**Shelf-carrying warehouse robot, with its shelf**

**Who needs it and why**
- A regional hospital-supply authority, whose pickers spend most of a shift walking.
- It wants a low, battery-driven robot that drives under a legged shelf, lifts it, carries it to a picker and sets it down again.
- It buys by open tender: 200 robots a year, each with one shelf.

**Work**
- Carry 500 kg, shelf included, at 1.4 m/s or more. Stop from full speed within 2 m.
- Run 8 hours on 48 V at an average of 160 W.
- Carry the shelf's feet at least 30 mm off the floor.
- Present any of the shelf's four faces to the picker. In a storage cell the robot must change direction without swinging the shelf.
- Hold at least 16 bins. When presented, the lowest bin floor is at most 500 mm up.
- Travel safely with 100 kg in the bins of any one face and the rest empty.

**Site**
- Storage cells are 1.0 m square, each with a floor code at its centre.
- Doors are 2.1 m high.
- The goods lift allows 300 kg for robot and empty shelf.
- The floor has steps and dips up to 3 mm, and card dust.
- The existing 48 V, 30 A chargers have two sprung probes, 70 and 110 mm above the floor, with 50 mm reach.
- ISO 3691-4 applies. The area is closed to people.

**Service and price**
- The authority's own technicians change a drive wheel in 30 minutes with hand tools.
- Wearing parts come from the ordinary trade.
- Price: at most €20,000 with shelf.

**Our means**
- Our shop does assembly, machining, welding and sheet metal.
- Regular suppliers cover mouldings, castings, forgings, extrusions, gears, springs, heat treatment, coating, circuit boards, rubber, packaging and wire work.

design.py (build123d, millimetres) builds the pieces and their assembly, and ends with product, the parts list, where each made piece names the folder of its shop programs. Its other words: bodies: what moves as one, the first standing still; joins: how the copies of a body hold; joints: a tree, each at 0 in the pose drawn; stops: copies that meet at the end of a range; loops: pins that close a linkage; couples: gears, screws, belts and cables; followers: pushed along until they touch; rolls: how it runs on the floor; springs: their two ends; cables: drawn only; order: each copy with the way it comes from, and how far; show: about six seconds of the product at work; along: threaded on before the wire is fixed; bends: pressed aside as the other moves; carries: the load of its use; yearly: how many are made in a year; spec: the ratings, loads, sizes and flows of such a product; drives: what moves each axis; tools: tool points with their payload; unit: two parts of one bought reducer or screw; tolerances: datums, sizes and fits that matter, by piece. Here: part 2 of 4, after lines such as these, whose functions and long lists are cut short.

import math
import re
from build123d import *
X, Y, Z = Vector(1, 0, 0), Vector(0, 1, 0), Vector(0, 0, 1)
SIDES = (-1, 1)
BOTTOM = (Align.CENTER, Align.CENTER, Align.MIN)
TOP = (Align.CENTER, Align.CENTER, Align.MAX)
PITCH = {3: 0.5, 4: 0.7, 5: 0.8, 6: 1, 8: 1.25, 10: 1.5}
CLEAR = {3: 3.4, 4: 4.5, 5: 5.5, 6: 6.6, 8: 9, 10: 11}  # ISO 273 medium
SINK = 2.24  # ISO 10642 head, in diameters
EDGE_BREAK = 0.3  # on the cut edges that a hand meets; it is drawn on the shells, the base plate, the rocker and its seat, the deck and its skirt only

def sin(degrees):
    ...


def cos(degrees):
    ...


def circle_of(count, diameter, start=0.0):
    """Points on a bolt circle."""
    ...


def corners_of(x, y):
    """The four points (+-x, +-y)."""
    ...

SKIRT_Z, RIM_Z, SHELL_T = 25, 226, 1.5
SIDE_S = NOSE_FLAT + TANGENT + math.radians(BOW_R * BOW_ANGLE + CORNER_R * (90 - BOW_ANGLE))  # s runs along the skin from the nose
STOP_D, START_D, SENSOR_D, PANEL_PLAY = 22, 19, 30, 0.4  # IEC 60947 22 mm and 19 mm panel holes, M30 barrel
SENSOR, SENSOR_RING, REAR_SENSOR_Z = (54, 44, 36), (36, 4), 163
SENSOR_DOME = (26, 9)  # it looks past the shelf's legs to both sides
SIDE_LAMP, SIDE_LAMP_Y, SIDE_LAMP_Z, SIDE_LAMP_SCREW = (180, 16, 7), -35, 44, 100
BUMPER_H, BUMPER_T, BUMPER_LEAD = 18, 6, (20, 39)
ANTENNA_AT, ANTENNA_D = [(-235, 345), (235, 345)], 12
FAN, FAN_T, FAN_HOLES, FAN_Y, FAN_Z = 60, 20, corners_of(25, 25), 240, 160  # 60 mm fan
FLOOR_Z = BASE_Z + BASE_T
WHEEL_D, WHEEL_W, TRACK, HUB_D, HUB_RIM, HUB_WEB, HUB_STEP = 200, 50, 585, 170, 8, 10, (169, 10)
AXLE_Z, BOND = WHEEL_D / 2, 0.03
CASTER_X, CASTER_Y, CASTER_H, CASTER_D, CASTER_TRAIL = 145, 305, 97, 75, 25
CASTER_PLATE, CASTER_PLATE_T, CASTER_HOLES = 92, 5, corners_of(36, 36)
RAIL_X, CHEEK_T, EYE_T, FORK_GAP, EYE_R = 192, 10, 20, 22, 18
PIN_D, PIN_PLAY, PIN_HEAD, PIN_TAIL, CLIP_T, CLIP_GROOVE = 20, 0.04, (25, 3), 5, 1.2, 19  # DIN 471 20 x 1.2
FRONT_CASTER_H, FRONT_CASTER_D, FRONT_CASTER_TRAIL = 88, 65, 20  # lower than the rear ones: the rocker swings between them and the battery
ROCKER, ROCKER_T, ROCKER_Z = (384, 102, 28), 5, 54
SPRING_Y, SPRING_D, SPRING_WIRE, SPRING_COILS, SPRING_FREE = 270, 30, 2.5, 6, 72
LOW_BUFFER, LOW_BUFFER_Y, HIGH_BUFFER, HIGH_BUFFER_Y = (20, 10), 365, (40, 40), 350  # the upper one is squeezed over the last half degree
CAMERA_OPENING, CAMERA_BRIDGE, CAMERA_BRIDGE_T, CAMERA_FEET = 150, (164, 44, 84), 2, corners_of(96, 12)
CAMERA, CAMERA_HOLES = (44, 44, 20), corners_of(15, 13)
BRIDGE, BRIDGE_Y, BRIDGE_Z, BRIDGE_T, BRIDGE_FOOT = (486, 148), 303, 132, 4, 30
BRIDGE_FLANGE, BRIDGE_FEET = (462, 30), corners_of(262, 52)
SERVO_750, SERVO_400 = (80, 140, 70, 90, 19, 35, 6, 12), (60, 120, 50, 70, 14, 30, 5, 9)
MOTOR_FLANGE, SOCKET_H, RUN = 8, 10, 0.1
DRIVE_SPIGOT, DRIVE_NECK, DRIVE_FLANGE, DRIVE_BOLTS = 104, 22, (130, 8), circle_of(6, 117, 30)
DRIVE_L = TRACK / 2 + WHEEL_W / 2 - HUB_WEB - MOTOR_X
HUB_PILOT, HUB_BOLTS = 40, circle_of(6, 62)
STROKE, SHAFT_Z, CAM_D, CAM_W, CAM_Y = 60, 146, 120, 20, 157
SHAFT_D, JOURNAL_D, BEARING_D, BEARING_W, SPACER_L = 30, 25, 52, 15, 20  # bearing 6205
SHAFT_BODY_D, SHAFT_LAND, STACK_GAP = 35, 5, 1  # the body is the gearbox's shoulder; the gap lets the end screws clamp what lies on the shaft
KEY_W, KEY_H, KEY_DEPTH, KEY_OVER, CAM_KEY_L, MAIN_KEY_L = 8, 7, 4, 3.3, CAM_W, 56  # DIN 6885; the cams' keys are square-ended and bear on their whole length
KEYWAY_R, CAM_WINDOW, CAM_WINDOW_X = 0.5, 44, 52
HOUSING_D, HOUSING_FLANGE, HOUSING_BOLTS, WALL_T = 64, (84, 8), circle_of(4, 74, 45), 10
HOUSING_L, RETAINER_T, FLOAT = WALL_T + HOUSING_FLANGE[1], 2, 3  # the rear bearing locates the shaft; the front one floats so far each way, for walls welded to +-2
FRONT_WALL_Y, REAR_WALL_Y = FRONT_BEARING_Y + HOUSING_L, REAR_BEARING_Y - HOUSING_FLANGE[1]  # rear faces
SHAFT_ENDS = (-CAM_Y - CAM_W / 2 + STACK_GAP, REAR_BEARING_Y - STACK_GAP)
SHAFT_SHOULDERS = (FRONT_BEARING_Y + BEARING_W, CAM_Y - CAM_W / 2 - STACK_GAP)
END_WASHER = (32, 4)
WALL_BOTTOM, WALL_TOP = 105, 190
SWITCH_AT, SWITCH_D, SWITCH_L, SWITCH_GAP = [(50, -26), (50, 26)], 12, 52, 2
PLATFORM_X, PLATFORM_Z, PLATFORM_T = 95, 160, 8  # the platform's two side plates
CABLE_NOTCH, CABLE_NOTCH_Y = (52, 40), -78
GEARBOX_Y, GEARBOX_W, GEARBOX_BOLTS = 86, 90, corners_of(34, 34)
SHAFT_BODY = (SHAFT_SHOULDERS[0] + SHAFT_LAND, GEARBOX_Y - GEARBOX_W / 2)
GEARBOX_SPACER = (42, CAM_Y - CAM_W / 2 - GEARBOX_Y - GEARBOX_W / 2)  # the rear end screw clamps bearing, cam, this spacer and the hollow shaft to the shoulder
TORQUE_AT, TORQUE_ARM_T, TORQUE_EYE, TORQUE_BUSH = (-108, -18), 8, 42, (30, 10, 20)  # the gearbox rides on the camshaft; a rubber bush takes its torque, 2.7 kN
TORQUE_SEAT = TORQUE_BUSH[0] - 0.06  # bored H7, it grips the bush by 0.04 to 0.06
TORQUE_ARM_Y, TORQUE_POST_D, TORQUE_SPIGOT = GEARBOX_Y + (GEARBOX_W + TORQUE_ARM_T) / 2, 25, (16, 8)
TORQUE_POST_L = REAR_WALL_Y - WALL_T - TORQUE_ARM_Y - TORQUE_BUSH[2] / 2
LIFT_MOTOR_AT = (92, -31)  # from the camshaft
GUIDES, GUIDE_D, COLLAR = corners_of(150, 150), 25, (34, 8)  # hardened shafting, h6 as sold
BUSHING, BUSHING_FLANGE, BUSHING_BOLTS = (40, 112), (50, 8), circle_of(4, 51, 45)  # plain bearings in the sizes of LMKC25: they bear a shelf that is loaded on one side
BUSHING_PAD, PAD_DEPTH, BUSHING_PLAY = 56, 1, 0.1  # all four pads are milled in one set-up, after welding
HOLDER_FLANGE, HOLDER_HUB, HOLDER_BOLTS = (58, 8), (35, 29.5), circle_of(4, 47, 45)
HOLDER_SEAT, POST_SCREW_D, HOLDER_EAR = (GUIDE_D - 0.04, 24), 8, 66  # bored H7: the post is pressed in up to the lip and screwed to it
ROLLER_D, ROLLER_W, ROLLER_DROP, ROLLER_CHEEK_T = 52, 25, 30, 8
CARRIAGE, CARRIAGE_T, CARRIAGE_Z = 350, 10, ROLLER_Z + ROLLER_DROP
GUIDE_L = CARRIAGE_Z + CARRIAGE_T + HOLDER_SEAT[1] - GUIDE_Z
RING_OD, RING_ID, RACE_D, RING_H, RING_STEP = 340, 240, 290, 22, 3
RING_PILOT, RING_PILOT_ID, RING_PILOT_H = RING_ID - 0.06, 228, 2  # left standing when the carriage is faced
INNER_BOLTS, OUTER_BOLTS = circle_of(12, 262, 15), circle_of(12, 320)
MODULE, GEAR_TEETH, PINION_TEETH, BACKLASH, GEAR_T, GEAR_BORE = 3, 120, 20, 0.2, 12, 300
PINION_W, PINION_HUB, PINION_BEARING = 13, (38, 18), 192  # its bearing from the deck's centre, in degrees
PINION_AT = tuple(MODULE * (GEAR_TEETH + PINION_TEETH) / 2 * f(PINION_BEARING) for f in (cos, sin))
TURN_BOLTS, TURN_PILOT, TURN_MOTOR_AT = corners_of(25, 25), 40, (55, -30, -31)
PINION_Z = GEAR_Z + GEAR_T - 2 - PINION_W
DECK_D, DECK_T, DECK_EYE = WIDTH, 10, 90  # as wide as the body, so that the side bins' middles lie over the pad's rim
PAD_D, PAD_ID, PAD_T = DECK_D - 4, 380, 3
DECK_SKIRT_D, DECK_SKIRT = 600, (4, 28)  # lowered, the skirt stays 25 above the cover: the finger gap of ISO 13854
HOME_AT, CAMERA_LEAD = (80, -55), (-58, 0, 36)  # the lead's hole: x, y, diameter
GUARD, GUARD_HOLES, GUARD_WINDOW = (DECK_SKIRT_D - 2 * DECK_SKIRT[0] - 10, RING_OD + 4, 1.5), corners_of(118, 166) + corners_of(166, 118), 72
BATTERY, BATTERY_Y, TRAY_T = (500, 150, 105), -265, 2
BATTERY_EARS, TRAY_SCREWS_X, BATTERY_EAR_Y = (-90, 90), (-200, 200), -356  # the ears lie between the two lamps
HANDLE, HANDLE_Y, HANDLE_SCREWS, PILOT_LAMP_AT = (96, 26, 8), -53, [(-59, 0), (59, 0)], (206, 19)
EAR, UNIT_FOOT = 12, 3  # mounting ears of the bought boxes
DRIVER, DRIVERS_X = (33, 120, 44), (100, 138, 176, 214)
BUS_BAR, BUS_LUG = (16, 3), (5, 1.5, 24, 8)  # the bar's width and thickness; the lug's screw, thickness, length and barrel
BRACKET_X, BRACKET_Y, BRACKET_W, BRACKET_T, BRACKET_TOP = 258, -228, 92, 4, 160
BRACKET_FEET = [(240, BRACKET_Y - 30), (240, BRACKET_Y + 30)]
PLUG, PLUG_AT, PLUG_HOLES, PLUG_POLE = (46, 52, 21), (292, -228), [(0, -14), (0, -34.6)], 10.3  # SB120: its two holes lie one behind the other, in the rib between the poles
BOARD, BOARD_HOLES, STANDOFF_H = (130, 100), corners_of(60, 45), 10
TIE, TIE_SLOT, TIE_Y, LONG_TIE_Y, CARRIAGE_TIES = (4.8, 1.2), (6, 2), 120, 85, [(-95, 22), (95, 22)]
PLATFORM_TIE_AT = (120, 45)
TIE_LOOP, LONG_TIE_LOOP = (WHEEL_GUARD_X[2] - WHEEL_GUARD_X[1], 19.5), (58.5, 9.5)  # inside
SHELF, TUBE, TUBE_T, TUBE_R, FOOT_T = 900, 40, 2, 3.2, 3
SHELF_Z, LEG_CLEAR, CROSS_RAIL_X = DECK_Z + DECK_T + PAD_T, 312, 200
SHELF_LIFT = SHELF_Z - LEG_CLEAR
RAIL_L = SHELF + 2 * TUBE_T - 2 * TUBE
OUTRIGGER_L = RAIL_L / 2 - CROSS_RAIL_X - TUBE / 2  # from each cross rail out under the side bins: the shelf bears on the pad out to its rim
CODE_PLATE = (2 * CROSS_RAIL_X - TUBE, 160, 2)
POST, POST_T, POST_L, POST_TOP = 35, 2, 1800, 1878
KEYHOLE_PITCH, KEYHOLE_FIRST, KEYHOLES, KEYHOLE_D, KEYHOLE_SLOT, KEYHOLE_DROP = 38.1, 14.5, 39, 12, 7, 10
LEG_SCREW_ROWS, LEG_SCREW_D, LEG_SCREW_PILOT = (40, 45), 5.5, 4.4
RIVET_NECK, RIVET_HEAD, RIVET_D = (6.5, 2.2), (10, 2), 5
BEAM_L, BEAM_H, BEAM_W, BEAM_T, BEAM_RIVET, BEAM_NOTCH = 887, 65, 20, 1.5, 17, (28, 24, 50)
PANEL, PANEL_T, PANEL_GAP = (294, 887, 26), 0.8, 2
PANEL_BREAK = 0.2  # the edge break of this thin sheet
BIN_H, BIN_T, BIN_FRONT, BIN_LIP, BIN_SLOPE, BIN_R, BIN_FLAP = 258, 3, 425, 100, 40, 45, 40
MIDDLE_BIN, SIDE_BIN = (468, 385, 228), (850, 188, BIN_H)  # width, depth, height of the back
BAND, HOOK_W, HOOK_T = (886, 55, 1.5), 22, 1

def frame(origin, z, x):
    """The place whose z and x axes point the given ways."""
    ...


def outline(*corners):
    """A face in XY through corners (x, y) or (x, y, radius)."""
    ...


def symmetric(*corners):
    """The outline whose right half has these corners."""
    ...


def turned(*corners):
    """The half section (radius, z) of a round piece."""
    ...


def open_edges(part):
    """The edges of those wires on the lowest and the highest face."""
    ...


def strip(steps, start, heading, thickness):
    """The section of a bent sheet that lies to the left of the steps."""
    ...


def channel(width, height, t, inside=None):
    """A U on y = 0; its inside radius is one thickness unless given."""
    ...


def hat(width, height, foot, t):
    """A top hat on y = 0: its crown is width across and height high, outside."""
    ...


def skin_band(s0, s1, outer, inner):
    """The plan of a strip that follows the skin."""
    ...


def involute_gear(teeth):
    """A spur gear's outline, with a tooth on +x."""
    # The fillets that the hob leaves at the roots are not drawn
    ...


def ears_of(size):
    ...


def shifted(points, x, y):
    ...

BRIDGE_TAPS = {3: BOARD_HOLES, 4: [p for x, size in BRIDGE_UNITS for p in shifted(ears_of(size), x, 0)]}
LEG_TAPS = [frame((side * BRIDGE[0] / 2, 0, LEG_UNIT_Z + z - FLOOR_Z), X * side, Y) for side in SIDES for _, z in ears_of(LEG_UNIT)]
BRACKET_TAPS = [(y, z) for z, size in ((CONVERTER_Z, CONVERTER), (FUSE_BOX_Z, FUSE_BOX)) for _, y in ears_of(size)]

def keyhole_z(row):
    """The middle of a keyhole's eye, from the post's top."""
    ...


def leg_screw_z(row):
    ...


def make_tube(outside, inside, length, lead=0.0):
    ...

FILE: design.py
def make_wheel_hub():
    r, inner, web = HUB_D / 2, HUB_D / 2 - HUB_RIM, WHEEL_W - HUB_WEB
    lead, step = HUB_STEP[0] / 2, WHEEL_W - HUB_STEP[1]  # the lathe grips this step
    with BuildPart() as hub:
        revolve(turned((inner, 0), (r - 1, 0), (r, 1), (r, step), (lead, step), (lead, WHEEL_W - 1), (lead - 1, WHEEL_W), (HUB_PILOT / 2, WHEEL_W), (HUB_PILOT / 2, web + 0.5), (HUB_PILOT / 2 + 0.5, web), (inner, web, 0.8)))
        with Locations(*HUB_BOLTS):
            Hole(CLEAR[8] / 2)
    return hub.part


def make_camera_bridge():
    with BuildPart() as bridge:
        extrude(Plane.XZ * hat(CAMERA_BRIDGE[0], CAMERA_BRIDGE[2], 22, CAMERA_BRIDGE_T), CAMERA_BRIDGE[1] / 2, both=True)
        with Locations(*CAMERA_FEET, *CAMERA_HOLES):
            Hole(CLEAR[4] / 2)
    return bridge.part


def make_rear_bridge():
    with BuildPart() as bridge:
        extrude(Plane.XZ * hat(BRIDGE[0], BRIDGE_Z + BRIDGE_T - FLOOR_Z, BRIDGE_FOOT, BRIDGE_T), BRIDGE[1] / 2, both=True)
        extrude(Plane((0, 0, BRIDGE_Z - FLOOR_Z), Y, X) * channel(BRIDGE[1] + 4 * BRIDGE_T, BRIDGE_FLANGE[1], BRIDGE_T), BRIDGE_FLANGE[0] / 2, both=True)
        with Locations((0, HIGH_BUFFER_Y - BRIDGE_Y)):
            Hole(CLEAR[8] / 2)
        with Locations(*BRIDGE_FEET, (0, SPRING_Y - BRIDGE_Y)):
            Hole(CLEAR[6] / 2)
        for d, points in BRIDGE_TAPS.items():
            with Locations(*points):
                Hole(d / 2)
        with Locations(*LEG_TAPS):
            Hole(2, 2 * BRIDGE_T)
    return bridge.part


BATTERY_HOLES, TRAY_HOLES = ([(x, BATTERY_EAR_Y - BATTERY_Y) for x in row] for row in (BATTERY_EARS, TRAY_SCREWS_X))


def make_battery_tray():
    front, back, r = BATTERY_EAR_Y - BATTERY_Y - 14, BATTERY[1] / 2 + 2 * TRAY_T + 0.5, 2 * TRAY_T
    with BuildPart() as tray:
        extrude(Plane.YZ * strip([back - front - r, (r, 90), 16], (front, 0), 0, TRAY_T), BATTERY[0] / 2 - 30, both=True)
        with Locations(*BATTERY_HOLES, *TRAY_HOLES):
            Hole(CLEAR[6] / 2)
    return tray.part


def make_power_bracket():
    """Its origin lies on the base plate, under the web's outer face."""
    t, height = BRACKET_T, BRACKET_TOP - FLOOR_Z
    with BuildPart() as bracket:
        extrude(Plane.XZ * strip([28 - 2 * t, (2 * t, 90), height - 4 * t, (t, -90), 54], (-28, 0), 0, t), BRACKET_W / 2, both=True)
        with Locations(*shifted(BRACKET_FEET, -BRACKET_X, -BRACKET_Y)):
            Hole(CLEAR[5] / 2, 2 * t)
        with Locations(*shifted(PLUG_HOLES, PLUG_AT[0] - BRACKET_X, PLUG_AT[1] - BRACKET_Y)):
            Hole(2)
        with Locations(*[frame((0, y, z - FLOOR_Z), X, Y) for y, z in BRACKET_TAPS]):
            Hole(2, 2 * t)
    return bracket.part


# ---------------------------------------------------------------- lift

PLATE_GUIDES = [(x, y) for x, y in GUIDES if x > 0]
SIDE_PLATE_TAPS = [p for at in PLATE_GUIDES for p in shifted(BUSHING_BOLTS, *at)]
SIDE_PLATE_TIE = [(PLATFORM_TIE_AT[0] + side * (TIE_LOOP[0] + TIE[1]) / 2, PLATFORM_TIE_AT[1]) for side in SIDES]


def make_platform_plate():
    """The right one."""
    outer, front = RAIL_X - EYE_T / 2, GUIDES[0][1] - 31
    with BuildPart() as plate:
        extrude(outline((PLATFORM_X, front, 10), (outer, front, 2), (outer, REAR_WALL_Y + 4, 2), (PLATFORM_X, REAR_WALL_Y + 4, 3)), PLATFORM_T)
        with BuildSketch():
            with Locations((PLATFORM_X, CABLE_NOTCH_Y)):
                RectangleRounded(*CABLE_NOTCH, 10)
        extrude(amount=PLATFORM_T, mode=Mode.SUBTRACT)
        with BuildSketch(Plane.XY.offset(PLATFORM_T)):
            with Locations(*PLATE_GUIDES):
                RectangleRounded(BUSHING_PAD, BUSHING_PAD, 8)
        extrude(amount=-PAD_DEPTH, mode=Mode.SUBTRACT)
        with Locations(*PLATE_GUIDES):
            Hole(BUSHING[0] / 2 + 0.25)
        with Locations(*SIDE_PLATE_TAPS):
            Hole(2.5)
        with Locations(*SIDE_PLATE_TIE):
            Hole(TIE_SLOT[0] / 2)
    return plate.part


def make_left_platform_plate():
    with BuildPart() as plate:
        add(make_platform_plate())
        mirror(about=Plane.YZ, mode=Mode.REPLACE)
    return plate.part


def make_bearing_wall():
    """Its origin is the camshaft's axis."""
    low, high, under, end = WALL_BOTTOM - SHAFT_Z, WALL_TOP - SHAFT_Z, PLATFORM_Z - SHAFT_Z, RAIL_X - EYE_T / 2
    with BuildPart() as wall:
        extrude(symmetric((130, low, 20), (170, -12, 15), (end, -12), (end, under), (PLATFORM_X, under), (PLATFORM_X, under + PLATFORM_T), (66, high, 10)), WALL_T)
        Hole(HOUSING_D / 2)
        with Locations(*HOUSING_BOLTS):
            Hole(2.5)
        with Locations(*SWITCH_AT):
            Hole(SWITCH_D / 2 + 0.25)
        with Locations(TORQUE_AT):  # in the rear wall for the torque post, in the front wall for the key that tightens its screw
            Hole(TORQUE_SPIGOT[0] / 2 + 0.2)
    return wall.part


def make_torque_arm():
    """Its origin is the camshaft's axis; it is open at the top for the lowered roller."""
    half, gap = GEARBOX_BOLTS[3][0] + 11, 24
    on_rim = lambda degrees: (TORQUE_AT[0] + TORQUE_EYE / 2 * cos(degrees), TORQUE_AT[1] + TORQUE_EYE / 2 * sin(degrees))
    with BuildPart() as arm:
        with BuildSketch():
            add(outline((half, -half, 10), (half, half, 10), (gap, half, 4), (gap, -gap, 20), (-gap, -gap, 20), (-gap, half, 4), (-half + 3, half, 10), on_rim(120), on_rim(265), (-half, -half, 20)))
            with Locations(TORQUE_AT):
                Circle(TORQUE_EYE / 2)
        extrude(amount=TORQUE_ARM_T)
        with Locations(TORQUE_AT):
            Hole(TORQUE_SEAT / 2)
        with Locations(*GEARBOX_BOLTS):
            Hole(CLEAR[8] / 2)
    return arm.part


def make_torque_post():
    """Its shoulder on the rear wall is z = 0."""
    r, (d, h) = TORQUE_POST_D / 2, TORQUE_SPIGOT
    with BuildPart() as post:
        revolve(turned((0, -h), (d / 2 - 1, -h), (d / 2, 1 - h), (d / 2, 0), (r, 0), (r, TORQUE_POST_L - 1), (r - 1, TORQUE_POST_L), (0, TORQUE_POST_L)))
        revolve(Pos(0, 0, TORQUE_POST_L) * tapped_blind(10, GUIDE_THREAD, GUIDE_DRILL), mode=Mode.SUBTRACT)
    return post.part


HOUSING_SPIGOT, HOUSING_SEAT, HOUSING_LIP = HOUSING_D - 0.04, BEARING_D - 0.02, 46  # the seat is N7
FLOATING_SEAT = BEARING_D + 0.02  # G7: the load stands still on the outer ring, which may slide


def make_bearing_housing():
    """The rear one, which locates the shaft. The flange's outer face is z = 0."""
    (d, t), r, seat = HOUSING_FLANGE, HOUSING_SPIGOT / 2, HOUSING_SEAT / 2
    with BuildPart() as housing:
        revolve(turned((seat + 0.5, 0), (d / 2 - 0.5, 0), (d / 2, -0.5), (d / 2, -t), (r, -t), (r, 1 - HOUSING_L), (r - 1, -HOUSING_L), (HOUSING_LIP / 2, -HOUSING_L), (HOUSING_LIP / 2, -BEARING_W), (seat, -BEARING_W), (seat, -0.5)))
        with Locations(*HOUSING_BOLTS):
            Hole(CLEAR[5] / 2)
    return housing.part


def make_bearing_retainer():
    """It holds the rear bearing's outer ring against the housing's lip."""
    with BuildPart() as retainer:
        Cylinder(HOUSING_FLANGE[0] / 2, RETAINER_T, align=BOTTOM)
        Hole(HOUSING_LIP / 2)
        with Locations(*HOUSING_BOLTS):
            Hole(CLEAR[5] / 2)
    return retainer.part


def make_floating_housing():
    """The front one, bored right through. The bearing's outer face is z = 0."""
    (d, t), r, seat = HOUSING_FLANGE, HOUSING_SPIGOT / 2, FLOATING_SEAT / 2
    outside = [(d / 2 - 0.5, FLOAT), (d / 2, FLOAT - 0.5), (d / 2, -t), (r, -t), (r, 1 - HOUSING_L), (r - 1, -HOUSING_L)]
    with BuildPart() as housing:
        revolve(turned(*outside, (seat, -HOUSING_L), (seat, FLOAT - 0.5), (seat + 0.5, FLOAT)))
        with Locations(*HOUSING_BOLTS):
            Hole(CLEAR[5] / 2)
    return housing.part


CAM_SEAT_L = CAM_KEY_L + KEY_W
SHAFT_KEYS = [(-CAM_Y, JOURNAL_D, CAM_SEAT_L), (GEARBOX_Y, SHAFT_D, MAIN_KEY_L), (CAM_Y, JOURNAL_D, CAM_SEAT_L)]  # middle, seat, length
END_THREAD, END_DRILL = 18, 23


def make_camshaft():
    """Along z, which is the robot's y; the keys lie toward +x."""
    (a, b), (c, d), r, big = SHAFT_ENDS, SHAFT_SHOULDERS, JOURNAL_D / 2, SHAFT_D / 2
    (e, f), body = SHAFT_BODY, SHAFT_BODY_D / 2
    with BuildPart() as shaft:
        revolve(turned((0, a), (r - 1, a), (r, a + 1), (r, c), (big - 0.5, c), (big, c + 0.5), (big, e), (body, e + body - big), (body, f), (big, f), (big, d - 0.5), (big - 0.5, d), (r, d), (r, b - 1), (r - 1, b), (0, b)))
        for z, seat, length in SHAFT_KEYS:
            with BuildSketch(Plane((seat / 2 - KEY_DEPTH, 0, z), Z, X)):
                SlotOverall(length, KEY_W)
            extrude(amount=KEY_H, mode=Mode.SUBTRACT)
        for end in (frame((0, 0, a), -Z, X), Pos(0, 0, b)):
            revolve(end * tapped_blind(8, END_THREAD, END_DRILL), mode=Mode.SUBTRACT)
    return shaft.part


def tapped_blind(d, thread, drilled):
    """The half section of a blind tapped hole below z = 0, with the drill's point."""
    core = (d - PITCH[d]) / 2
    return turned((0, 0), (d / 2, 0), (d / 2, -thread), (core, -thread), (core, -drilled), (0, -drilled - core * cos(70) / sin(70)))


def make_cam():
    """Its origin is the bore; the lobe and the keyway lie toward +x."""
    with BuildPart() as cam:
        with BuildSketch():
            with Locations((STROKE / 2, 0)):
                Circle(CAM_D / 2)
            with Locations((CAM_WINDOW_X, 0)):
                Circle(CAM_WINDOW / 2, mode=Mode.SUBTRACT)
            Circle(JOURNAL_D / 2 + 0.01, mode=Mode.SUBTRACT)
            RectangleRounded(JOURNAL_D / 2 + KEY_OVER, KEY_W, KEYWAY_R, align=(Align.MIN, Align.CENTER), mode=Mode.SUBTRACT)
        extrude(amount=CAM_W)
    return cam.part


def make_cam_spacer():
    return make_tube(END_WASHER[0], JOURNAL_D + 0.2, SPACER_L, 0.5)


GEARBOX_SPACER_BORE = SHAFT_D + 0.2


def make_gearbox_spacer():
    """Its keyway lets the rear cam's key pass."""
    d, length = GEARBOX_SPACER
    with BuildPart() as spacer:
        add(make_tube(d, GEARBOX_SPACER_BORE, length, 0.5))
        with BuildSketch():
            RectangleRounded(SHAFT_D / 2 + KEY_OVER, KEY_W, KEYWAY_R, align=(Align.MIN, Align.CENTER))
        extrude(amount=length, mode=Mode.SUBTRACT)
    return spacer.part


def make_end_washer():
    return make_tube(END_WASHER[0], CLEAR[8], END_WASHER[1], 0.5)


GUIDE_THREAD, GUIDE_DRILL = 22, 28


def make_guide_post():
    r = GUIDE_D / 2
    with BuildPart() as post:
        revolve(turned((0, 0), (r - 1, 0), (r, 1), (r, GUIDE_L - 1), (r - 1, GUIDE_L), (0, GUIDE_L)))
        revolve(frame((0, 0, 0), -Z, X) * tapped_blind(10, GUIDE_THREAD, GUIDE_DRILL), mode=Mode.SUBTRACT)
        revolve(Pos(0, 0, GUIDE_L) * tapped_blind(POST_SCREW_D, GUIDE_THREAD, GUIDE_DRILL), mode=Mode.SUBTRACT)
    return post.part


def make_post_holder():
    """It stands on the carriage's milled face, z = 0; the joint stays shut up to 400 N m a post."""
    (d, t), (hub, h), (bore, depth) = HOLDER_FLANGE, HOLDER_HUB, HOLDER_SEAT
    sink, eye = SINK * POST_SCREW_D / 2, CLEAR[POST_SCREW_D] / 2
    outside = [(d / 2 - 0.5, 0), (d / 2, 0.5), (d / 2, t), (hub / 2, t), (hub / 2, h - 1), (hub / 2 - 1, h)]
    with BuildPart() as holder:
        revolve(turned(*outside, (sink, h), (eye, h + eye - sink), (eye, depth), (bore / 2, depth), (bore / 2, 0.5), (bore / 2 + 0.5, 0)))
        with Locations(*HOLDER_BOLTS):
            Hole(CLEAR[6] / 2)
    return holder.part

def make_guide_collar():
    (d, t), sink, bore = COLLAR, SINK * 10 / 2, CLEAR[10] / 2
    with BuildPart() as collar:
        revolve(turned((sink, 0), (d / 2 - 0.5, 0), (d / 2, -0.5), (d / 2, -t), (bore, -t), (bore, bore - sink)))
    return collar.part


HOLDER_TAPS = [p for at in GUIDES for p in shifted(HOLDER_BOLTS, *at)]
CARRIAGE_WINDOW, CARRIAGE_WINDOW_Y = 68, 72


def make_carriage():
    half, (px, py) = CARRIAGE / 2, PINION_AT
    a, b, top = RING_PILOT_ID / 2, RING_PILOT / 2, CARRIAGE_T + RING_PILOT_H
    with BuildPart() as carriage:
        with BuildSketch():
            add(outline((half, -half - 5, 30), (half, half + 5, 30), (-half, half + 5, 30), (-half, py + 70, 20), (px - 42, py + 40, 15), (px - 42, py - 40, 15), (-half, py - 70, 20), (-half, -half - 5, 30)))
            with Locations(*GUIDES):
                Circle(HOLDER_EAR / 2)
        extrude(amount=CARRIAGE_T)
        revolve(turned((a, CARRIAGE_T), (b, CARRIAGE_T), (b, top - 0.5), (b - 0.5, top), (a, top)))
        with Locations((0, CARRIAGE_WINDOW_Y), (0, -CARRIAGE_WINDOW_Y)):
            Hole(CARRIAGE_WINDOW / 2)
        with Locations(CAMERA_LEAD[:2]):
            Hole(CAMERA_LEAD[2] / 2)
        with Locations(*CARRIAGE_TIES), GridLocations(TIE_LOOP[0] + TIE[1], 0, 2, 1):
            Hole(TIE_SLOT[0] / 2)
        with Locations(*INNER_BOLTS):
            Hole(4)
        with Locations(*GUIDES):
            Hole(GUIDE_D / 2 + 0.75)
        with Locations(*HOLDER_TAPS):
            Hole(3)
        with Locations(*CAMERA_HOLES):
            Hole(CLEAR[4] / 2)
        with Locations(*GUARD_HOLES):
            Hole(2)
        with Locations(HOME_AT):
            Hole(SWITCH_D / 2 + 0.25)
        with Locations(PINION_AT):
            Hole(TURN_PILOT / 2)
            with Locations(*TURN_BOLTS):
                Hole(CLEAR[6] / 2)
    return carriage.part


# ---------------------------------------------------------------- turntable


def make_ring_gear():
    with BuildPart() as gear:
        extrude(involute_gear(GEAR_TEETH), GEAR_T)
        Hole(GEAR_BORE / 2)
        with Locations(*OUTER_BOLTS):
            Hole(CLEAR[8] / 2)
    return gear.part


PINION_BORE, PINION_KEY, PINION_KEY_TO = 20, 6, 12.8  # DIN 6885


def make_pinion():
    with BuildPart() as pinion:
        extrude(involute_gear(PINION_TEETH), PINION_W)
        Cylinder(PINION_HUB[0] / 2, PINION_HUB[1], align=TOP)
        with BuildSketch(Plane.XY.offset(PINION_W)):
            Circle(PINION_BORE / 2)
            RectangleRounded(PINION_KEY_TO, PINION_KEY, KEYWAY_R, align=(Align.MIN, Align.CENTER))
        extrude(amount=-PINION_W - PINION_HUB[1], mode=Mode.SUBTRACT)
        with Locations(frame((PINION_HUB[0] / 2, 0, -PINION_HUB[1] / 2), X, Y)):
            Hole(2, PINION_HUB[0] / 2)
    return pinion.part


def make_deck_plate():
    with BuildPart() as deck:
        Cylinder(DECK_D / 2, DECK_T, align=BOTTOM)
        Hole(DECK_EYE / 2)
        chamfer(open_edges(deck), EDGE_BREAK)
        with Locations(*[(x, y, DECK_T) for x, y in OUTER_BOLTS]):
            CounterSinkHole(CLEAR[8] / 2, SINK * 8 / 2, counter_sink_angle=90)
        with Locations(HOME_AT):
            Hole(3)
    return deck.part


def make_gear_guard():
    """It shuts the deck's skirt from below."""
    outside, inside, t = GUARD
    with BuildPart() as guard:
        with BuildSketch():
            Circle(outside / 2)
            Circle(inside / 2, mode=Mode.SUBTRACT)
            with Locations(PINION_AT):
                RectangleRounded(GUARD_WINDOW, GUARD_WINDOW, 8, mode=Mode.SUBTRACT)
        extrude(amount=t)
        with Locations(*GUIDES):
            Hole(HOLDER_FLANGE[0] / 2 + 1)
        with Locations(*GUARD_HOLES):
            Hole(CLEAR[4] / 2)
    return guard.part


def make_deck_skirt():
    with BuildPart() as skirt:
        add(make_tube(DECK_SKIRT_D, DECK_SKIRT_D - 2 * DECK_SKIRT[0], DECK_SKIRT[1]))
        chamfer(skirt.edges().group_by(Axis.Z)[0], EDGE_BREAK)
    return skirt.part


def make_deck_pad():
    return make_tube(PAD_D, PAD_ID, PAD_T)


# ---------------------------------------------------------------- shelf


def make_square_tube(length):
    with BuildPart() as tube:
        with BuildSketch():
            RectangleRounded(TUBE, TUBE, TUBE_R)
            RectangleRounded(TUBE - 2 * TUBE_T, TUBE - 2 * TUBE_T, TUBE_R - TUBE_T, mode=Mode.SUBTRACT)
        extrude(amount=length)
    return tube.part


LEG_L = LEG_CLEAR + TUBE - FOOT_T
LEG_HOLE_OFF = POST / 2 + TUBE_T - TUBE / 2
LEG_HOLES = [frame(way * TUBE / 2 + across * LEG_HOLE_OFF + Z * (POST_TOP + leg_screw_z(row) - SHELF_LIFT - FOOT_T), way, across) for way, across in ((-Y, X), (-X, Y)) for row in LEG_SCREW_ROWS]


def make_shelf_leg():
    with BuildPart() as leg:
        add(make_square_tube(LEG_L))
        with Locations(*LEG_HOLES):
            Hole(3, 2 * TUBE_T)
    return leg.part


def make_shelf_rail():
    return make_square_tube(RAIL_L)


def make_shelf_outrigger():
    return make_square_tube(OUTRIGGER_L)


def make_flat(length, width, thickness, radius):
    with BuildPart() as flat:
        with BuildSketch():
            RectangleRounded(length, width, radius)
        extrude(amount=thickness)
    return flat.part


def make_shelf_foot():
    return make_flat(TUBE, TUBE, FOOT_T, TUBE_R)


def make_code_plate():
    return make_flat(*CODE_PLATE, 3)


def make_shelf_post():
    """Its origin is the outer corner, at the top."""
    r = 2 * POST_T
    with BuildPart() as post:
        extrude(strip([POST - r, (r, 90), POST - r], (0, POST), -90, POST_T), -POST_L)
        for flange in (Plane.XZ.offset(-POST_T), Plane.YZ):
            with BuildSketch(flange):
                with Locations(*[(POST / 2, keyhole_z(row)) for row in range(KEYHOLES)]):
                    Circle(KEYHOLE_D / 2)
                    with Locations((0, -KEYHOLE_DROP / 2)):
                        SlotCenterToCenter(KEYHOLE_DROP, KEYHOLE_SLOT, rotation=90)
                with Locations(*[(POST / 2, leg_screw_z(row)) for row in LEG_SCREW_ROWS]):
                    Circle(LEG_SCREW_PILOT / 2)
            extrude(amount=POST_T, mode=Mode.SUBTRACT)
    return post.part


BEAM_SLANT = (BEAM_W - 2 * BEAM_T + BEAM_T * sin(45) - 2 * BEAM_T * (1 - cos(45))) / sin(45)
BEAM_HEM = BEAM_H - PANEL[2] - 2 * BEAM_T - (3 * BEAM_T + BEAM_SLANT) * sin(45)
BEAM_STEPS = [PANEL[2] - BEAM_T, (2 * BEAM_T, 90), BEAM_W - 4 * BEAM_T, (BEAM_T, -135), BEAM_SLANT, (2 * BEAM_T, 45), BEAM_HEM]
BEAM_RIVETS = [(side * (SHELF - POST) / 2, -BEAM_RIVET - k * KEYHOLE_PITCH) for side in SIDES for k in (0, 1)]


def make_shelf_beam():
    """Along x; its outer face is y = 0 and its top z = 0."""
    length, top, bottom = BEAM_NOTCH
    with BuildPart() as beam:
        extrude(Plane.YZ * strip(BEAM_STEPS, (0, 0), -90, BEAM_T), BEAM_L / 2, both=True)
        with BuildSketch(Plane.XZ):
            with Locations(*[(side * BEAM_L / 2, -(top + bottom) / 2) for side in SIDES]):
                Rectangle(2 * length, bottom - top)
            with Locations(*BEAM_RIVETS):
                Circle(RIVET_D / 2)
        extrude(amount=-2 * BEAM_W, mode=Mode.SUBTRACT)
    return beam.part


def folded_panel():
    """Its top is z = 0."""
    width, length, height = PANEL
    relief = 4 * PANEL_T
    with BuildPart() as panel:
        extrude(Plane((0, 0, 0), X, Y) * channel(width, height, PANEL_T), length / 2 - relief, both=True)
        extrude(Plane((0, 0, 0), Y, -X) * channel(length, height, PANEL_T), width / 2 - relief, both=True)
    return panel.part


def make_shelf_panel():
    """The cut edges are broken all round, on both faces."""
    with BuildPart() as panel:
        add(folded_panel())
        cut = [edge for face in panel.faces().filter_by(GeomType.PLANE) if face.area < PANEL_T * PANEL[1] for edge in face.edges()]
        chamfer([edge for edge in cut if cut.count(edge) == 1], PANEL_BREAK)
    return panel.part


def make_bin(width, depth, back_h):
    """A folded card bin, open toward -y; the side walls' flaps are glued behind its back."""
    t, r = BIN_T, 2 * BIN_T
    back = depth - t - 0.2
    with BuildPart() as card:
        extrude(Plane.XZ * channel(width, BIN_H, t), -(back - r - t))
        extrude(Plane.YZ * strip([2 * r, (r, 90), BIN_H - r], (back - 3 * r, 0), 0, t), width / 2 - r - t, both=True)
        flap = Plane.XY.offset(2 * r) * strip([2 * r, (r, 90), BIN_FLAP], (width / 2, depth - 3 * r), 90, t)
        extrude([flap, flap.mirror(Plane.YZ)], BIN_H - 2 * r, dir=Z)
        extrude(Plane.YZ * outline((0, 0), (depth, 0), (depth, back_h), (depth - 4 * r, back_h), (BIN_SLOPE, BIN_H, BIN_R), (0, BIN_LIP)), width, both=True, mode=Mode.INTERSECT)
    return card.part


def make_middle_bin():
    return make_bin(*MIDDLE_BIN)


def make_side_bin():
    return make_bin(*SIDE_BIN)


def make_band():
    return make_flat(*BAND, 2)


# ---------------------------------------------------------------- bought parts

CAP = {3: (5.5, 2.5), 4: (7, 3), 5: (8.5, 4), 6: (10, 5), 8: (13, 6), 10: (16, 8)}  # ISO 4762: head, key


def make_screw(d, length, head, key, top, tip=0.6):
    """head: its half section from the shank up; top: the height of its face."""
    with BuildPart() as screw:
        revolve(turned((0, -length), (d / 2 - tip, -length), (d / 2, tip - length), *head, (0, top)))
        with BuildSketch(Plane.XY.offset(top)):
            RegularPolygon(key / 2, 6, major_radius=False)
        extrude(amount=-0.35 * d, mode=Mode.SUBTRACT)
    return screw.part


def make_cap_screw(d, length):  # ISO 4762
    r = CAP[d][0] / 2
    return make_screw(d, length, [(d / 2, 0), (r, 0), (r, 0.9 * d), (r - 0.1 * d, d)], CAP[d][1], d)


def make_button_screw(d, length):  # ISO 7380
    r, h = (0.95 if d < 6 else 0.875) * d, 0.55 * d
    return make_screw(d, length, [(d / 2, 0), (r, 0), (r, 0.15 * h), (0.9 * r, 0.4 * h), (0.42 * r, h)], 0.6 * d, h)


def make_sunk_screw(d, length):  # ISO 10642
    return make_screw(d, length, [(d / 2, (1 - SINK) * d / 2), (SINK * d / 2, 0)], 0.6 * d, 0)


def make_tapping_screw(d, length):  # ISO 7049
    return make_screw(d, length, [(d / 2, 0), (0.95 * d, 0), (0.95 * d, 0.48 * d), (0.62 * d, 0.83 * d)], 0.6 * d, 0.83 * d, 0.4 * d)


def make_set_screw(d, length):  # ISO 4026
    return make_screw(d, length, [(d / 2, 0)], d / 2, 0, 0.12 * d)


def make_nut(d, flats, height):
    with BuildPart() as nut:
        with BuildSketch():
            RegularPolygon(flats / 2, 6, major_radius=False)
            Circle(d / 2, mode=Mode.SUBTRACT)
        extrude(amount=height)
    return nut.part


def make_round(*section):
    with BuildPart() as piece:
        revolve(turned(*section))
    return piece.part


def make_standoff(d):
    with BuildPart() as standoff:
        with BuildSketch():
            RegularPolygon(CAP[d][0] / 2, 6, major_radius=False)
        extrude(amount=STANDOFF_H)
        Cylinder(d / 2, 6, align=TOP)
        with Locations((0, 0, STANDOFF_H)):
            Hole(d / 2, 7)
    return standoff.part


def make_cable_tie(width, height):
    """The closed loop stands on y = 0, inside; its head lies on top."""
    across, t = TIE
    with BuildPart() as tie:
        with BuildSketch():
            with Locations((0, height / 2)):
                RectangleRounded(width + 2 * t, height + 2 * t, t)
                Rectangle(width, height, mode=Mode.SUBTRACT)
        extrude(amount=across / 2, both=True)
        with Locations((0, height + 2)):
            Box(6, 4, across + 2)
    return tie.part


def make_ring_lug(d, t, length, barrel):
    """For a stud of diameter d; the tongue lies under z = 0."""
    with BuildPart() as lug:
        with BuildSketch():
            Circle(d / 2 + 3)
            Rectangle(length, barrel - 2, align=(Align.MIN, Align.CENTER))
            Circle(d / 2 + 0.2, mode=Mode.SUBTRACT)
        extrude(amount=-t)
        with Locations(frame((length, 0, -barrel / 2), X, Y)):
            Cylinder(barrel / 2, length / 2, align=TOP)
    return lug.part


def make_circlip():  # DIN 471
    with BuildPart() as clip:
        with BuildSketch():
            with Locations((0, -0.5)):
                Circle(CLIP_GROOVE / 2 + 2.1)
            with Locations((-3.2, 11.2), (3.2, 11.2)):
                Circle(2.2)
                Circle(1, mode=Mode.SUBTRACT)
            Circle(CLIP_GROOVE / 2, mode=Mode.SUBTRACT)
            Rectangle(1.6, 15, align=(Align.CENTER, Align.MIN), mode=Mode.SUBTRACT)
        extrude(amount=CLIP_T)
    return clip.part


def make_key(length):  # DIN 6885 A
    with BuildPart() as key:
        with BuildSketch():
            SlotOverall(length, KEY_W)
        extrude(amount=KEY_H)
    return key.part


def make_cam_key():  # DIN 6885 B
    with BuildPart() as key:
        Box(CAM_KEY_L, KEY_W, KEY_H, align=BOTTOM)
        chamfer(key.edges().filter_by(Axis.X), 0.4)
    return key.part


def make_buffer(size, thread, depth):
    """A negative depth is a stud's length."""
    d, height = size
    return make_round((0, depth), (thread / 2, depth), (thread / 2, 0), (d / 2, 0), (d / 2, height), (0, height))


def motor_sockets(servo):
    """Power and encoder sockets, on the motor's -x side."""
    return [Vector(-servo[0] / 2 - SOCKET_H, side * servo[0] / 6, 15 - servo[1]) for side in SIDES]


def rotor_section(servo, play):
    flange, length, _, _, shaft, reach, _, _ = servo
    r, core = shaft / 2 + play, 0.3 * flange + play
    return turned((0, reach), (r, reach), (r, play - 22), (core, play - 22), (core, -0.55 * length - play), (r, -0.55 * length - play), (r, 14 - length - play), (0, 14 - length - play))


def make_motor(servo):
    """A servo motor's case with its brake and encoder cap; the flange is z = 0."""
    flange, length, pilot, bolts, *_ = servo
    with BuildPart() as motor:
        with BuildSketch():
            RectangleRounded(flange, flange, 6)
        extrude(amount=-length)
        with BuildSketch(Plane.XY.offset(-MOTOR_FLANGE)):
            with Locations(*corners_of(bolts / 2 * cos(45) + 6, bolts / 2 * cos(45) + 6)):
                RectangleRounded(23, 23, 5)
        extrude(amount=-length, mode=Mode.SUBTRACT)
        Cylinder(pilot / 2 - 0.02, 3, align=BOTTOM)
        with Locations(*[frame(p, -X, Y) for p in motor_sockets(servo)]):
            Cylinder(7.5, SOCKET_H, align=TOP)
        with Locations(*circle_of(4, bolts, 45)):
            Hole(CLEAR[5] / 2)
        revolve(rotor_section(servo, RUN / 2), mode=Mode.SUBTRACT)
    return motor.part


def make_motor_shaft(servo):
    *_, reach, key, key_top = servo
    with BuildPart() as shaft:
        revolve(rotor_section(servo, 0))
        with Locations((0, 0, reach - 3)):
            Box(key_top, key, reach - 11, align=(Align.MIN, Align.CENTER, Align.MAX))
    return shaft.part


def input_section(servo, reach, play):
    """A reducer's input: a keyed sleeve for the motor, and the sun or worm shaft."""
    r, end = servo[7] + 3 + play, servo[5] + 3 + play
    return turned((0, 4 - play), (r, 4 - play), (r, end), (6 + play, end), (6 + play, reach + play), (0, reach + play))


def make_reducer_input(servo, reach):
    *_, shaft, depth, key, key_top = servo
    with BuildPart() as sleeve:
        revolve(input_section(servo, reach, 0))
        with BuildSketch():
            Circle(shaft / 2)
            Rectangle(key_top + 0.3, key, align=(Align.MIN, Align.CENTER))
        extrude(amount=depth + 1, mode=Mode.SUBTRACT)
    return sleeve.part


def make_motor_seat(servo, reach):
    """The room that a motor and the input take in a reducer's case."""
    with BuildPart() as seat:
        revolve(input_section(servo, reach, RUN / 2))
        Cylinder(servo[2] / 2, 3.5, align=BOTTOM)
        Cylinder(servo[7] + 1, 5, align=BOTTOM)
        with Locations(*circle_of(4, servo[3], 45)):
            Cylinder(2.5, 12, align=BOTTOM)
    return seat.part


DRIVE_INPUT, LIFT_INPUT, TURN_INPUT = 54, 43, 70


def drive_output_section(play):
    top, sun = DRIVE_INPUT - 10 - play, 6 + RUN - play
    return turned((0, DRIVE_INPUT + RUN - play), (sun, DRIVE_INPUT + RUN - play), (sun, top), (43 + play, top), (43 + play, DRIVE_L - 12 + play), (40 + play, DRIVE_L - 12 + play), (40 + play, DRIVE_L), (HUB_PILOT / 2 - 0.02, DRIVE_L), (HUB_PILOT / 2 - 0.02, DRIVE_L + 5), (0, DRIVE_L + 5))


def make_drive_reducer():
    """The motor's face is z = 0."""
    r, (d, t) = DRIVE_SPIGOT / 2 - 0.02, DRIVE_FLANGE
    with BuildPart() as case:
        revolve(turned((0, 0), (r, 0), (r, DRIVE_NECK), (d / 2, DRIVE_NECK), (d / 2, DRIVE_NECK + t), (50, DRIVE_NECK + t), (50, DRIVE_L - 6), (0, DRIVE_L - 6)))
        add(make_motor_seat(SERVO_750, DRIVE_INPUT), mode=Mode.SUBTRACT)
        revolve(drive_output_section(RUN / 2), mode=Mode.SUBTRACT)
        with Locations(*DRIVE_BOLTS):
            Hole(CLEAR[6] / 2)
    return case.part


def make_drive_output():
    with BuildPart() as output:
        revolve(drive_output_section(0))
        with Locations(*[(x, y, DRIVE_L) for x, y in HUB_BOLTS]):
            Hole(4, 14)
    return output.part


LIFT_SEAT = frame((*LIFT_MOTOR_AT, 0), -X, -Y)  # in the reducer: x as the robot's, y up, z toward the nose
TURN_SEAT = frame(TURN_MOTOR_AT, -X, -Y)
GEARBOX_TAPS = [frame((x, y, -GEARBOX_W / 2), -Z, X) for x, y in GEARBOX_BOLTS]


def lift_output_section(play):
    w = GEARBOX_W / 2
    return turned((0, -w), (22 + play, -w), (22 + play, -14 - play), (54 + play, -14 - play), (54 + play, 14 + play), (22 + play, 14 + play), (22 + play, w), (0, w))


def make_lift_reducer():
    with BuildPart() as case:
        extrude(outline((-62, -98, 12), (62, -98, 12), (62, 64, 40), (-62, 64, 40)), GEARBOX_W / 2, both=True)
        extrude(outline((55, -92, 4), (LIFT_MOTOR_AT[0], -92, 10), (LIFT_MOTOR_AT[0], 10), (55, 10)), 41, both=True)
        add(LIFT_SEAT * make_motor_seat(SERVO_750, LIFT_INPUT), mode=Mode.SUBTRACT)
        revolve(lift_output_section(RUN / 2), mode=Mode.SUBTRACT)
        with Locations(*GEARBOX_TAPS):
            Hole(4, 16)
    return case.part


def make_lift_output():
    with BuildPart() as output:
        revolve(lift_output_section(0))
        with BuildSketch():
            Circle(SHAFT_D / 2 + 0.01)
            Rectangle(KEY_W, SHAFT_D / 2 + KEY_OVER, align=(Align.CENTER, Align.MIN))
        extrude(amount=GEARBOX_W, both=True, mode=Mode.SUBTRACT)
    return output.part


TURN_SHAFT = PINION_Z + PINION_W - 1 - CARRIAGE_Z


def turn_output_section(play):
    r, z = PINION_BORE / 2 - 0.01 + play, TURN_MOTOR_AT[2]
    shoulder = PINION_Z - PINION_HUB[1] - CARRIAGE_Z
    return turned((0, -52 - play), (10 + play, -52 - play), (10 + play, z - 8 - play), (23 + play, z - 8 - play), (23 + play, z + 8 + play), (12.5 + play, z + 8 + play), (12.5 + play, shoulder), (r, shoulder), (r, TURN_SHAFT), (0, TURN_SHAFT))


def make_turn_reducer():
    """Its top face is z = 0."""
    x, y, z = TURN_MOTOR_AT
    with BuildPart() as case:
        extrude(outline((-40, -58, 15), (40, -58), (40, 40, 15), (-40, 40, 15)), -55)
        with BuildSketch(Plane(TURN_SEAT)):
            RectangleRounded(SERVO_400[0], SERVO_400[0], 4)
        extrude(amount=16)
        Cylinder(TURN_PILOT / 2 - 0.03, 4, align=BOTTOM)
        add(TURN_SEAT * make_motor_seat(SERVO_400, TURN_INPUT), mode=Mode.SUBTRACT)
        revolve(turn_output_section(RUN / 2), mode=Mode.SUBTRACT)
        with Locations(*TURN_BOLTS):
            Hole(3, 12)
    return case.part


def make_turn_output():
    with BuildPart() as output:
        revolve(turn_output_section(0))
        with Locations((0, 0, TURN_SHAFT - 1)):
            Box(PINION_KEY_TO - 0.3, PINION_KEY, 26, align=(Align.MIN, Align.CENTER, Align.MAX))
    return output.part


def race(play):
    """The ball track, drawn as a tongue of the inner ring."""
    r, z = RACE_D / 2 + play, (RING_H + RING_STEP) / 2
    return [(r, z - 5 - play), (r + 4, z - 1 - play), (r + 4, z + 1 + play), (r, z + 5 + play)]


def make_slewing_inner():
    with BuildPart() as ring:
        revolve(turned((RING_ID / 2, 0), (RACE_D / 2, 0), *race(0), (RACE_D / 2, RING_H), (RING_ID / 2, RING_H)))
        with Locations(*[(x, y, RING_H) for x, y in INNER_BOLTS]):
            CounterBoreHole(CLEAR[8] / 2, 7.5, 7)
    return ring.part


def make_slewing_outer():
    r, top, spigot = RACE_D / 2 + RUN / 2, RING_STEP + RING_H, GEAR_BORE / 2 - 0.05
    with BuildPart() as ring:
        revolve(turned((r, RING_STEP), *race(RUN / 2), (r, top + 3), (spigot, top + 3), (spigot, top), (RING_OD / 2, top), (RING_OD / 2, RING_STEP)))
        with Locations(*OUTER_BOLTS):
            Hole(4)
    return ring.part


def make_linear_bushing():
    """The flange's underside is z = 0."""
    (d, length), (side, t) = BUSHING, BUSHING_FLANGE
    with BuildPart() as bushing:
        with BuildSketch():
            RectangleRounded(side, side, 6)
        extrude(amount=t)
        with Locations((0, 0, t / 2)):
            Cylinder(d / 2, length)
        Hole((GUIDE_D + BUSHING_PLAY) / 2)
        with Locations(*BUSHING_BOLTS):
            Hole(CLEAR[5] / 2)
    return bushing.part


def make_roller_inner():
    w = ROLLER_W / 2
    return make_round((PIN_D / 2, -w), (20, -w), (20, 3 - w), (14, 3 - w), (14, w - 3), (20, w - 3), (20, w), (PIN_D / 2, w))


def make_roller():
    w, r = ROLLER_W / 2, 14 + RUN / 2
    return make_round((r, 3.05 - w), (20.2, 3.05 - w), (20.2, 0.5 - w), (ROLLER_D / 2, 0.5 - w, 1), (ROLLER_D / 2, w - 0.5, 1), (20.2, w - 0.5), (20.2, w - 3.05), (r, w - 3.05))


def make_bearing_inner():
    return make_tube(33.6, JOURNAL_D, BEARING_W)


def make_bearing_outer():
    return make_tube(BEARING_D, 33.7, BEARING_W, 0.3)


def make_tyre():
    r, lead, step = HUB_D / 2 + BOND, HUB_STEP[0] / 2 + BOND, WHEEL_W - HUB_STEP[1] + BOND
    return make_round((r, 0), (WHEEL_D / 2, 0, 4), (WHEEL_D / 2, WHEEL_W, 4), (lead, WHEEL_W), (lead, step), (r, step))


def kingpin_section(height, play):
    top = height - CASTER_PLATE_T
    return turned((0, top), (12 + play, top), (12 + play, top - 7 + play), (22 + play, top - 7 + play), (22 + play, top - 11 - play), (0, top - 11 - play))


def make_caster_plate(height=CASTER_H, across=CASTER_PLATE, holes=CASTER_HOLES, screw=8):
    """The casters' origin lies on the floor, under the swivel."""
    with BuildPart() as plate:
        with BuildSketch(Plane.XY.offset(height)):
            RectangleRounded(across, across, 8)
        extrude(amount=-CASTER_PLATE_T)
        revolve(kingpin_section(height, 0))
        with Locations(*holes):
            Hole(CLEAR[screw] / 2)
    return plate.part


CASTER_AXLE = frame((0, CASTER_TRAIL, CASTER_D / 2), X, Y)
FRONT_CASTER_AXLE = frame((0, FRONT_CASTER_TRAIL, FRONT_CASTER_D / 2), X, Y)


def make_caster_fork(height=CASTER_H, axle=CASTER_AXLE):
    top, (_, trail, r) = height - CASTER_PLATE_T - 1, axle.position
    with BuildPart() as fork:
        with Locations((0, 0, top)):
            Cylinder(34, 14, align=TOP)
        extrude(Plane.YZ * outline((-26, top - 13), (trail - 8, r - 21.5, 14), (trail + 20, r - 11.5, 14), (32, top - 13)), 5, both=True)
        revolve(kingpin_section(height, RUN / 2), mode=Mode.SUBTRACT)
        with Locations(axle):
            Hole(7.5 + RUN / 2, 10)
    return fork.part


def make_caster_wheel(d=CASTER_D):
    r = d / 2
    return make_round((0, -24), (20, -24), (22, -26), (r, -26, 3), (r, -5.2, 1), (7.5, -5.2), (7.5, 5.2), (r, 5.2, 1), (r, 26, 3), (22, 26), (20, 24), (0, 24))


def make_battery():
    length, width, height = BATTERY
    with BuildPart() as battery:
        with BuildSketch():
            RectangleRounded(length, width, 8)
        extrude(amount=height)
        fillet(battery.edges().group_by(Axis.Z)[-1], 3)
        with BuildSketch():
            with Locations(*shifted(BATTERY_HOLES, 0, 5)):
                RectangleRounded(24, 30, 8)
        extrude(amount=UNIT_FOOT)
        with Locations(*BATTERY_HOLES):
            Hole(CLEAR[6] / 2)
        with Locations(*[(x, y, height) for x, y in shifted(HANDLE_SCREWS, 0, HANDLE_Y)]):
            Hole(2, 8)
        with Locations((*PILOT_LAMP_AT, height)):
            Hole(6, 10)
    return battery.part


def make_battery_handle():
    width, height, d = HANDLE
    with BuildPart() as handle:
        with BuildLine(Plane.XZ) as path:
            FilletPolyline((-width / 2, 0), (-width / 2, height), (width / 2, height), (width / 2, 0), radius=d)
        with BuildSketch():
            with Locations((-width / 2, 0)):
                Circle(d / 2)
        sweep(path=path.line)
        with BuildSketch():
            with GridLocations(width + 10, 0, 2, 1):
                SlotOverall(22, 11)
            with Locations(*HANDLE_SCREWS):
                Circle(CLEAR[4] / 2, mode=Mode.SUBTRACT)
        extrude(amount=2)
    return handle.part


def make_unit(size, sockets, fins=0, terminals=()):
    """A bought box on a foot with two ears; sockets: (x, y) on its top; terminals: those of them that are tapped."""
    width, length, height = size
    with BuildPart() as unit:
        with BuildSketch():
            RectangleRounded(min(width, 30), length + 2 * EAR, 3)
        extrude(amount=UNIT_FOOT)
        with BuildSketch():
            RectangleRounded(width, length, 2)
        extrude(amount=height)
        if fins:
            with Locations(*[(side * width / 2, 0, height / 2 + 2) for side in SIDES]), Locations(*[(0, 0, 6 * k - 3 * (fins - 1)) for k in range(fins)]):
                Box(10, length, 3, mode=Mode.SUBTRACT)
        with Locations(*[(x, y, height) for x, y in sockets]):
            Box(11, 11, PLUG_H, align=BOTTOM)
        if terminals:
            with Locations(*[(x, y, height + PLUG_H) for x, y in terminals]):
                Hole(BUS_LUG[0] / 2, 10)
        with Locations(*ears_of(size)):
            Hole(CLEAR[4] / 2)
    return unit.part


DRIVER_SOCKETS = [(-7, -48), (7, -48), (0, -4), (0, 20), (-7, 46), (0, -35), (8, 46), (0, -21)]  # motor, encoder, 48 V +, 48 V -, CAN, safety, resistor, 24 V
DRIVER_TERMINALS = DRIVER_SOCKETS[2:4]
COMPUTER_SOCKETS = [(-30, -45), (0, -45), (35, -10), (35, 15), (-30, 45), (0, 45)]  # cameras, 24 V, serial, antennas
RELAY_SOCKETS = {name: (16 * (k // 5) - 8, 20 * (k % 5) - 40) for k, name in enumerate(
    ("front sensor", "front loop", "fields", "sounder", "rear loop", "drivers", "coil", "mirror", "board", "rear sensor"))}
CONTACTOR_SOCKETS = [(0, -22), (-8, 0), (0, 22), (8, 0)]  # in, coil, out, mirror contact
PRECHARGER_SOCKETS = [(-6.5, -9), (6.5, -9), (-6.5, 9), (6.5, 9)]  # to the coil, to the contactor's in, from the relay, to the contactor's out
STANDBY_SOCKETS, RESISTOR_SOCKET = [(-36, 18), (0, 18), (-18, 18)], (18, 18)  # to the brake release, from the brake converter, to the drivers and the safety relay
FUSE_SOCKETS = [(-12, -22), (12, -22), (-12, 0), (12, 0), (-12, 22), (12, 22)]  # battery + and -, charge and main switch (two poles each), drives + and -
CONVERTER_SOCKETS = [(10, 0), (10, 22)]  # in, out
DIODE_SOCKETS = [(0, 12), (0, -12)]  # in, out
PLUG_H = 4


def make_bus_bar():
    """It joins one pole of the four drivers."""
    width, t = BUS_BAR
    with BuildPart() as bar:
        with BuildSketch(), Locations(((DRIVERS_X[0] + DRIVERS_X[-1]) / 2, 0)):
            RectangleRounded(DRIVERS_X[-1] - DRIVERS_X[0] + width, width, 2)
        extrude(amount=t)
        with Locations(*[(x, 0) for x in DRIVERS_X]):
            Hole(CLEAR[BUS_LUG[0]] / 2)
    return bar.part


def make_plug_half(fixed):
    """Half of the grey battery connector; they meet at y = 0."""
    width, length, height = PLUG
    with BuildPart() as half:
        with Locations((0, -length / 2)):
            Box(width, length, height, align=BOTTOM)
        fillet(half.edges().filter_by(Axis.Y), 2)
        with Locations((0, 0, height / 2)):
            Box(width - 8, 16, height - 6, mode=Mode.SUBTRACT if fixed else Mode.ADD)
        with Locations(*PLUG_HOLES):
            Hole(CLEAR[4] / 2)
    return half.part


def make_camera():
    """A code camera with its ring light; its back is z = 0."""
    width, length, height = CAMERA
    with BuildPart() as camera:
        with BuildSketch():
            RectangleRounded(width, length, 4)
        extrude(amount=height)
        revolve(turned((0, height), (20, height), (20, height + 4), (9, height + 4), (9, height + 8), (0, height + 8)))
        with Locations(*CAMERA_HOLES):
            Hole(2, 8)
    return camera.part


def make_panel_part(d, bezel, proud, depth):
    """A threaded barrel with a bezel on the panel's face, z = 0."""
    return make_round((0, proud), (bezel / 2 - 1, proud), (bezel / 2, proud - 1), (bezel / 2, 0), (d / 2, 0), (d / 2, -14), (d / 2 - 1.5, -14), (d / 2 - 1.5, -depth), (0, -depth))


def make_obstacle_sensor():
    """The case lies behind the skin, z = 0, and its threaded barrel with the dome lens stands through it."""
    r, (width, height, depth), proud = SENSOR_D / 2, SENSOR, SENSOR_RING[1]
    across, rise = SENSOR_DOME
    ball = (across**2 / 4 + rise**2) / (2 * rise)
    with BuildPart() as sensor:
        with BuildSketch(Plane.XY.offset(-SHELL_T)):
            RectangleRounded(width, height, 5)
        extrude(amount=-depth)
        revolve(turned((0, -SHELL_T), (r, -SHELL_T), (r, proud), (0, proud)))
        with Locations((0, 0, proud + rise - ball)):
            Sphere(ball, arc_size1=math.degrees(math.asin(1 - rise / ball)), align=None)
    return sensor.part

def make_sensor_nut():
    (d, h), r = SENSOR_RING, SENSOR_D / 2
    return make_round((r, 0), (d / 2, 0), (d / 2, h - 1), (d / 2 - 1, h), (r, h))


def make_tail_fitting(opening):
    """A key switch with its keyway, or the sounder with its sound slot."""
    with BuildPart() as fitting:
        add(make_panel_part(START_D, 25, 3, BUTTON_DEPTH))
        with BuildSketch(Plane.XY.offset(3)):
            SlotOverall(*opening, rotation=90)
        extrude(amount=-10, mode=Mode.SUBTRACT)
    return fitting.part


def make_stop_head():
    return make_round((0, 0), (8, 0), (8, 5), (15, 5), (15, 13, 3), (8, 16), (0, 16))


def make_switch():
    """An M12 inductive switch; its face is z = 0."""
    return make_round((0, 0), (SWITCH_D / 2, 0), (SWITCH_D / 2, 6 - SWITCH_L), (4, 6 - SWITCH_L), (4, -SWITCH_L), (0, -SWITCH_L))


def make_antenna():
    return make_round((0, 15), (23, 15, 8), (23, 0), (ANTENNA_D / 2, 0), (ANTENNA_D / 2, -11), (0, -11))


def make_side_lamp():
    length, height, proud = SIDE_LAMP
    with BuildPart() as lamp:
        with BuildSketch():
            SlotOverall(length, height)
        extrude(amount=proud)
        fillet(lamp.edges().group_by(Axis.Z)[-1], 3)
        with GridLocations(SIDE_LAMP_SCREW, 0, 2, 1):
            Hole(1.5, 5.5)
    return lamp.part


def make_safety_edge():
    with BuildPart() as edge:
        extrude(skin_band(-SIDE_S, SIDE_S, -BUMPER_T, -0.05), BUMPER_H)
    return edge.part


def make_fan():
    with BuildPart() as fan:
        with BuildSketch():
            RectangleRounded(FAN, FAN, 4)
            Circle(FAN / 2 - 2, mode=Mode.SUBTRACT)
            Circle(13)
            with PolarLocations(20, 7):
                Rectangle(18, 7, rotation=20)
        extrude(amount=-FAN_T)
        with Locations(*FAN_HOLES):
            Hole(1.7)
    return fan.part


def stud_section():
    (neck, long), (head, thick) = RIVET_NECK, RIVET_HEAD
    return [(neck / 2, 0), (neck / 2, long), (head / 2, long), (head / 2, long + thick, 1), (0, long + thick)]


def make_beam_rivet():
    return make_round((0, -2 * BEAM_T), (4, -2 * BEAM_T), (4, -BEAM_T), (RIVET_D / 2, -BEAM_T), (RIVET_D / 2, 0), *stud_section())


def make_band_hook():
    """A flat sleeve that is crimped on the band's end, with two studs."""
    _, width, thickness = BAND
    with BuildPart() as hook:
        with BuildSketch(Plane.YZ):
            with Locations((0, -HOOK_T - thickness / 2)):
                RectangleRounded(width + 2 * HOOK_T, thickness + 2 * HOOK_T, HOOK_T)
                Rectangle(width, thickness, mode=Mode.SUBTRACT)
        extrude(amount=HOOK_W / 2, both=True)
        with GridLocations(0, KEYHOLE_PITCH, 1, 2):
            add(make_round((0, 0), *stud_section()))
    return hook.part


# ---------------------------------------------------------------- places


def on(places, points, z=0.0):
    """The points of a hole pattern, at each of the places."""
    return [place * Pos(x, y, z) for place in places for x, y in points]


def at_height(z, points):
    return on([Pos(0, 0, z)], points)


def side_plate(x, thickness):
    """For a plate drawn in (y, z), centred on x."""
    return frame((x - thickness / 2, 0, 0), X, Y)


def fork(x):
    return [side_plate(x + side * (FORK_GAP + CHEEK_T) / 2, CHEEK_T) for side in SIDES]


def cross_plate(y):
    """For a plate drawn about the camshaft, whose rear face lies at y."""
    return frame((0, y, SHAFT_Z), -Y, X)


def on_shaft(y, way=1):
    return frame((0, y, SHAFT_Z), Y * way, Z)


OVER = Rot(180, 0, 0)
CASTERS = [Pos(x, y) for x, y in corners_of(CASTER_X, CASTER_Y)]
FRONT_CASTERS, REAR_CASTERS = CASTERS[:2], CASTERS[2:]
ROCKER_PLACE = Pos(0, -CASTER_Y, ROCKER_Z)
ROCKER_AXIS = frame(ROCKER_PLACE.position, -Y, X)  # the pin's head is toward the nose
